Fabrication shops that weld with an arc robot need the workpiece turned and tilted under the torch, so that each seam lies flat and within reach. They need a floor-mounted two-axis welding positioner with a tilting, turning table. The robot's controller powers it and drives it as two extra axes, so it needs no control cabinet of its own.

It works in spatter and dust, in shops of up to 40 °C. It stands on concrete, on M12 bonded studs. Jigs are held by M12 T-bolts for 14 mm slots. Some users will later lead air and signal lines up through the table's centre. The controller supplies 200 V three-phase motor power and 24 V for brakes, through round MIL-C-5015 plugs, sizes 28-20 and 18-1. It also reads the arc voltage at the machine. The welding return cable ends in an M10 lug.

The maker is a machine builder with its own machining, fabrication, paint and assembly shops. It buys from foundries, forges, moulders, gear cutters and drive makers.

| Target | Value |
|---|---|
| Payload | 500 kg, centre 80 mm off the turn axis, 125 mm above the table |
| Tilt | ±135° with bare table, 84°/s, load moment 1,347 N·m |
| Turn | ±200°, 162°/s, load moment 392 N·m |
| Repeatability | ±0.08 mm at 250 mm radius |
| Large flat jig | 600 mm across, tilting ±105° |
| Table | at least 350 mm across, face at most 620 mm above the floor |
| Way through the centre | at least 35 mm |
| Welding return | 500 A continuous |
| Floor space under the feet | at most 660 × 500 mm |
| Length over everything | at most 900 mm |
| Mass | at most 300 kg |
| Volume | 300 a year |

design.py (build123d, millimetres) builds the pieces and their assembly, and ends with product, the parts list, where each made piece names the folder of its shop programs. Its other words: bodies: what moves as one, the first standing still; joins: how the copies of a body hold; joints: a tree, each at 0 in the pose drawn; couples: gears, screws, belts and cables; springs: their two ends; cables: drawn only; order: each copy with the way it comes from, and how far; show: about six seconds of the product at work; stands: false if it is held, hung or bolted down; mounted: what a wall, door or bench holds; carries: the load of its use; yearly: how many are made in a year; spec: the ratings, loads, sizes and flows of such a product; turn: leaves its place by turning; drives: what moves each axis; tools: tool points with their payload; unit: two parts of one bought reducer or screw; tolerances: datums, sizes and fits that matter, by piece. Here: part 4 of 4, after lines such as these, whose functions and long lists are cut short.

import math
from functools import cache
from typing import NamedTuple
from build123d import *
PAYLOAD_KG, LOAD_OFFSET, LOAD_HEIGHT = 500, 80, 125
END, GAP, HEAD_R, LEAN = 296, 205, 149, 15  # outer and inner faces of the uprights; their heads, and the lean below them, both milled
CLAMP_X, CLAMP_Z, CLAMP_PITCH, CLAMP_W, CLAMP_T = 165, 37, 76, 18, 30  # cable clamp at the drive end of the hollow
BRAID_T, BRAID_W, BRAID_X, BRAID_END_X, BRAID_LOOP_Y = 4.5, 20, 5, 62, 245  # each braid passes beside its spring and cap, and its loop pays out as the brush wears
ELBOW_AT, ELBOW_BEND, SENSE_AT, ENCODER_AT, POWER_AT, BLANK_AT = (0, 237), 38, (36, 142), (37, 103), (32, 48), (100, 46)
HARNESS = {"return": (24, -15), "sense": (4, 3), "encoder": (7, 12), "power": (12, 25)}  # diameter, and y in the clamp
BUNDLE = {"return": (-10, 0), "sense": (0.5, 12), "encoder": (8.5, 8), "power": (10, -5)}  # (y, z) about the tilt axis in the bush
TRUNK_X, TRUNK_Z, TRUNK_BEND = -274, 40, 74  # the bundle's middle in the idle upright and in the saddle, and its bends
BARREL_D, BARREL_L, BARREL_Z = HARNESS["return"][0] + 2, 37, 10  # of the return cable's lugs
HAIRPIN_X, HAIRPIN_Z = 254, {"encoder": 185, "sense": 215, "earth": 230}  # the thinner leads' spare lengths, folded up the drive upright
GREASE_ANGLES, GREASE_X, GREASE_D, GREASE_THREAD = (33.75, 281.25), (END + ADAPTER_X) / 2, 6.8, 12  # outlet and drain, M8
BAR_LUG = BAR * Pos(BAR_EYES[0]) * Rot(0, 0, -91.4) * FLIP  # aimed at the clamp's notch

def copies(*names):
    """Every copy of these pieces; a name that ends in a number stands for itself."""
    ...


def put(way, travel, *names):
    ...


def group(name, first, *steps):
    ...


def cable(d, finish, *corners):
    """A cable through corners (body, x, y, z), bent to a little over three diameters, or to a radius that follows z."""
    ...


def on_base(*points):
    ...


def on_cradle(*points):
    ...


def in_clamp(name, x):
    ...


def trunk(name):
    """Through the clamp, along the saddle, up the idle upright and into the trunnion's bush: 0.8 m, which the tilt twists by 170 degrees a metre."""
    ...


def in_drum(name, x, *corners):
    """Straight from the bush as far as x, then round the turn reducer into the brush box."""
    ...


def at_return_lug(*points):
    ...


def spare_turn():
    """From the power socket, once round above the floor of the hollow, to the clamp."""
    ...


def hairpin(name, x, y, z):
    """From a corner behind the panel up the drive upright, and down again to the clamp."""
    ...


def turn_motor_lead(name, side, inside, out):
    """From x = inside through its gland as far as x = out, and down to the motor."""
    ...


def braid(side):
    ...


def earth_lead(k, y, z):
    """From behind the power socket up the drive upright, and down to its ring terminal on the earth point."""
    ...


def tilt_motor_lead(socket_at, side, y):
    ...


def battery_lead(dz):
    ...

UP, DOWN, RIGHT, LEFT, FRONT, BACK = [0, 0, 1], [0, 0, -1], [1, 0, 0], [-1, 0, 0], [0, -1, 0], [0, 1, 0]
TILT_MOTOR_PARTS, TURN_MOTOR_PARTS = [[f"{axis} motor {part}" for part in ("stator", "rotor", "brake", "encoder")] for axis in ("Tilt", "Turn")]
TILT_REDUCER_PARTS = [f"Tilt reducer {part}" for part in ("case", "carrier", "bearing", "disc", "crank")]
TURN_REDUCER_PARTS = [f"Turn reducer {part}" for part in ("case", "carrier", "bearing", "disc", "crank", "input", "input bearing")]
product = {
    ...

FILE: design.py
    # Supplies, all from the robot controller, which holds their breakers, and whose two-channel stop circuit cuts the amplifiers and the brake supply:
    #   200 V three-phase, tilt amplifier, 11 A rated and 30 A peak: two 23 A contacts a phase of the power socket, power lead through the elbow, tilt motor
    #   200 V three-phase, turn amplifier, 7 A rated and 18 A peak: one 23 A contact a phase, power lead through the trunnion, turn motor
    #   24 V 2 A, one output for each brake: the four 13 A contacts, and a pair in each power lead (screened, 4 x 1.5 mm2 and 2 x 1 mm2)
    #   Protective earth: a 23 A contact and a 2.5 mm2 lead to the earth point in the base; from there a core of each power lead to the motor's frame
    #   5 V 0.3 A and serial data: encoder socket, one screened lead to each motor's encoder
    #   3.6 V from the battery pack: its red and black leads join both encoder leads at the encoder socket
    # Welding return, 500 A: faceplate, spindle, collector ring, two brushes with a 70 mm2 braid each, holder, 185 mm2 cable, terminal bar.
    # Arc voltage: sensing wire from the holder's lug to the sensing terminal.
    # The four cables through the trunnion are robot cables, made for 180 degrees of twist a metre.
    # The leads behind the panel are long enough for it to stand aside, wired, while the clamp's bar and the earth point are screwed on.
    "cables": [
        cable(HARNESS["return"][0], "black rubber", *on_base((BAR_LUG * Pos(0, -30, BARREL_Z)).position, in_clamp("return", CLAMP_X + CLAMP_W)), *trunk("return"),
              *on_cradle((-126, *BUNDLE["return"], TRUNK_BEND), (-104, 50, 50, TRUNK_BEND)), *at_return_lug((0, -84, BARREL_Z, TRUNK_BEND), (0, -30, BARREL_Z))),
        cable(HARNESS["power"][0], "orange rubber", *spare_turn(), *trunk("power"),
              *in_drum("power", -164, (-93, 58, 4), (-39, 122, 1)), *turn_motor_lead("power", 1, -52, -162)),
        cable(HARNESS["encoder"][0], "black rubber", *on_base((END - 14, ENCODER_AT[0] + 7, ENCODER_AT[1])), *hairpin("encoder", HAIRPIN_X, 58, ENCODER_AT[1]), *trunk("encoder"),
              *in_drum("encoder", -167, (-89, 53, 20), (-59, 108, 11)), *turn_motor_lead("encoder", -1, -73, -146)),
        cable(HARNESS["sense"][0], "blue rubber", *on_base((END - 12, *SENSE_AT)), *hairpin("sense", 268, *SENSE_AT), *trunk("sense"),
              *in_drum("sense", -176, (-136, 16, 32), (-104, 48, 66), (-87, 86, 72)), *at_return_lug((-10.5, -30, 20.5))),
        cable(HARNESS["power"][0], "black rubber", *tilt_motor_lead((POWER_AT[0] + 6, POWER_AT[1] + 8), -1, -3.7)),
        cable(HARNESS["encoder"][0], "black rubber", *tilt_motor_lead((ENCODER_AT[0], ENCODER_AT[1] + 7), 1, 6.2)),
        *[cable(3.5, "green rubber", *earth_lead(k, POWER_AT[0] + dy, POWER_AT[1] + dz)) for k, (dy, dz) in enumerate(((-17, 3), (-14, 9), (-9, 15)))],
        cable(2, "red rubber", *battery_lead(2)), cable(2, "black rubber", *battery_lead(-2)),
        *[cable(BRAID_T, "copper", *braid(side)) for side in (1, -1)],  # flat braids, drawn by their thickness
    ],
    # The cables are drawn in before the clamp and the covers go on; the slit bush is put round them
    "order": [
        group("idler", ["Idler"], put(UP, 25, "Idler bearing inner", "Idler bearing outer"), put(UP, 10, "Idler circlip")),
        group("seal housing", ["Seal housing"], put(UP, 35, "Lip seal"), put(UP, 15, "Centre bearing inner", "Centre bearing outer"), put(UP, 15, "Seal housing O-ring")),
        group("gear cover", ["Gear cover"], put(UP, 10, "Gear cover seal"), put(UP, 30, "Idler pin"), put(UP, 25, "@idler"), put(UP, 10, "Pin circlip"), put(DOWN, 30, "@seal housing"),
              put(DOWN, 25, "Seal housing screw"), put(DOWN, 15, "Grease nipple-2", "Grease plug-3")),
        group("turn motor", TURN_MOTOR_PARTS, put(UP, 50, "Turn motor O-ring"), put(BACK, 10, "Turn motor key"), put(UP, 35, "Pinion"), put(UP, 10, "Pinion washer"), put(UP, 20, "Pinion screw")),
        group("spindle", ["Spindle"], put(UP, 105, "Dowel sleeve"), put(DOWN, 60, "Collector ring"), put(UP, 65, "Collector screw"), put(UP, 15, "Table dowel")),
        group("turn reducer", TURN_REDUCER_PARTS, put(UP, 20, "Spindle dowel")),  # pressed on the bench, with an anvil under the carrier
        group("cradle", ["Tilt housing"], put(UP, 150, "Turn case O-ring"), put(UP, 210, "@turn reducer"), put(UP, 160, "Deck screw"),
              put(DOWN, 70, "Centre wheel"), put(DOWN, 70, "Wheel screw"), put(DOWN, 60, "Gear cover dowel", "Gear cover diamond pin"), put(DOWN, 70, "@gear cover"), put(DOWN, 65, "Gear cover screw"),
              put(DOWN, 80, "@turn motor"), put(DOWN, 160, "Turn motor screw"), put(UP, 115, "Tube O-ring"), put(UP, 235, "Centre tube"), put(UP, 120, "Tube screw"),
              put(DOWN, 15, "Tube plug"), put(UP, 120, "Outlet plug"), put(DOWN, 15, "Grease nipple-1"),
              {"put": ["Brush insulator-1"], "path": [[0, 0, 14], [0, -150, 0], [0, 0, 100]]}, {"put": ["Brush holder-1"], "path": [[0, -150, 0], [0, 0, 100]]},
              put(UP, 90, "Insulating collar"), put(UP, 70, "Collar washer"), put(UP, 125, "Holder screw"),
              {"put": ["Return lug-1"], "path": [[0, 0, 3], [0, -90, 0], [70, -50, 0], [0, 0, 80]]}, put(UP, 70, "Return washer"), put(UP, 90, "Return screw"),
              put(UP, 105, "Insulating plate"), put(UP, 25, "Table seal"), put(UP, 100, "@spindle"), put(UP, 105, "Screw sleeve"), put(UP, 90, "Insulating ring"), put(UP, 85, "Pressure ring"),
              put(UP, 75, "Spindle washer"), put(UP, 125, "Spindle screw"),
              put(BACK, 185, "Brush"), put(BACK, 100, "Brush spring"), put(BACK, 60, "Brush cap"), put(BACK, 55, "Brush lug"), put(BACK, 50, "Brush cap washer"), put(BACK, 75, "Brush cap screw"),
              put(LEFT, 80, "Cable gland", "Power gland"), put(BACK, 30, "Rear cover"), put(BACK, 35, "Rear cover screw"), put(UP, 50, "Wear window"), put(UP, 55, "Window screw"),
              put(FRONT, 10, "Front cover"), put(FRONT, 20, "Front cover screw"), put(UP, 45, "Dog dowel"), put(UP, 40, "Stop dog"), put(UP, 50, "Dog screw"),
              put(RIGHT, 10, "Tilt case O-ring"), put(RIGHT, 30, *TILT_REDUCER_PARTS), put(RIGHT, 75, "Case screw")),
        group("tilt motor", TILT_MOTOR_PARTS, put(LEFT, 90, "Tilt motor O-ring"), put(BACK, 15, "Tilt motor key"), put(LEFT, 85, "Input gear"), put(LEFT, 85, "Draw bolt")),
        # The welding terminal is built on the return cable's end, which holds it until the panel slides over its block
        group("welding terminal", ["Terminal block-2"], put(RIGHT, 70, "Terminal bar"), put(BACK, 30, "Bar screw"),
              put(BACK, 20, "Terminal lug"), put(BACK, 30, "Terminal bolt-1"), put(FRONT, 25, "Terminal washer-1"), put(FRONT, 25, "Terminal nut-1")),
        group("panel", ["Connector panel"], put(LEFT, 10, "Clinch nut"), put(LEFT, 20, "Terminal block-1"), put(RIGHT, 30, "Block screw-1", "Block screw-2"),
              put(RIGHT, 25, "Power socket", "Encoder socket", "Sensing terminal", "Cable elbow", "Air port plug", "Signal port plug"), put(RIGHT, 35, "Socket screw"),
              put(LEFT, 20, "Socket nut", "Sensing terminal nut", "Elbow nut")),
        group("battery", ["Battery plate"], put(LEFT, 10, "Encoder battery"), put(LEFT, 25, "Battery screw")),
        group("centre cap", ["Centre cap"], put(DOWN, 10, "Cap O-ring")),
        group("cable clamp", ["Clamp bar"], put(UP, 10, "Cable clamp"), put(UP, 10, "Clamp washer"), put(UP, 45, "Clamp screw")),
        group("base", ["Base"], put(DOWN, 25, "Core plug")),
        {"put": ["@base"]}, put(UP, 55, "Anchor stud"), put(UP, 35, "Anchor washer", "Earth washer-1"), put(UP, 35, "Anchor nut", "Earth screw-1"),
        put(UP, 10, "Eye washer"), put(UP, 25, "Lifting eye"), put(RIGHT, 10, "Stop washer"), put(RIGHT, 45, "Stop screw"),
        put(UP, 400, "@cradle"), put(RIGHT, 100, "Carrier O-ring"), put(RIGHT, 110, "Motor adapter"), put(RIGHT, 140, "Carrier screw"), put(RIGHT, 45, "Adapter screw"),
        put(LEFT, 145, "Trunnion"), put(LEFT, 145, "Trunnion screw"), put(LEFT, 115, "Bearing carrier"), put(LEFT, 110, "Idle bearing inner", "Idle bearing outer"), put(LEFT, 90, "Trunnion circlip"),
        put(LEFT, 90, "Bearing carrier screw"), put(LEFT, 120, "Cable bush"),
        *[put([0, round(math.cos(math.radians(a)), 4), round(math.sin(math.radians(a)), 4)], 15, name) for a, name in zip(GREASE_ANGLES, copies("Grease plug"))],
        put(RIGHT, 15, "Plate O-ring"), put(RIGHT, 20, "Motor plate"), put(RIGHT, 160, "@tilt motor"), put(RIGHT, 210, "Tilt motor screw"),
        put(FRONT, 40, "Zero mark"), put(FRONT, 40, "Mark screw"), {"put": ["@cable clamp"], "path": [[0, 0, 2], [135, 0, 0]]}, put(RIGHT, 145, "Clamp bar screw"),
        put(LEFT, 10, "Idle cover"), put(LEFT, 15, "Idle cover screw"), *[put(RIGHT, 80, name) for name in copies("Earth terminal")], put(RIGHT, 80, "Earth washer-2"), put(RIGHT, 90, "Earth screw-2"),
        put(RIGHT, 110, "@welding terminal"), put(RIGHT, 110, "@panel"), put(RIGHT, 40, "Block screw-3", "Block screw-4"), put(RIGHT, 40, "Panel screw"),
        {"put": ["Terminal bolt-2"], "path": [[0, 26, 0], [25, 0, 0]]}, put(FRONT, 25, "Terminal washer-2"), put(FRONT, 25, "Terminal nut-2"),
        put(RIGHT, 55, "@battery"), put(RIGHT, 45, "Battery plate screw"), put(UP, 90, "Faceplate"), put(UP, 100, "Table screw"), put(UP, 75, "@centre cap"),
    ],
    "show": [
        {"move": {"tilt": 75}, "seconds": 1.5}, {"move": {"turn": 180}, "seconds": 1.3, "steady": True},
        {"move": {"tilt": -35, "turn": -30}, "seconds": 2.2}, {"move": {"tilt": 0, "turn": 0}, "seconds": 1},
    ],
    "carries": [{"on": ["Faceplate-1"], "newtons": round(PAYLOAD_KG * 9.81)}],
    "stands": False,
    "mounted": copies("Base", "Anchor stud"),  # the studs are bonded 110 deep into the floor, and only what stands above it is drawn
    "spec": {"grams": 260000, "volts": 200, "loads": [{"joint": "tilt", "newton_metres": 1347}, {"joint": "turn", "newton_metres": 392}]},
}
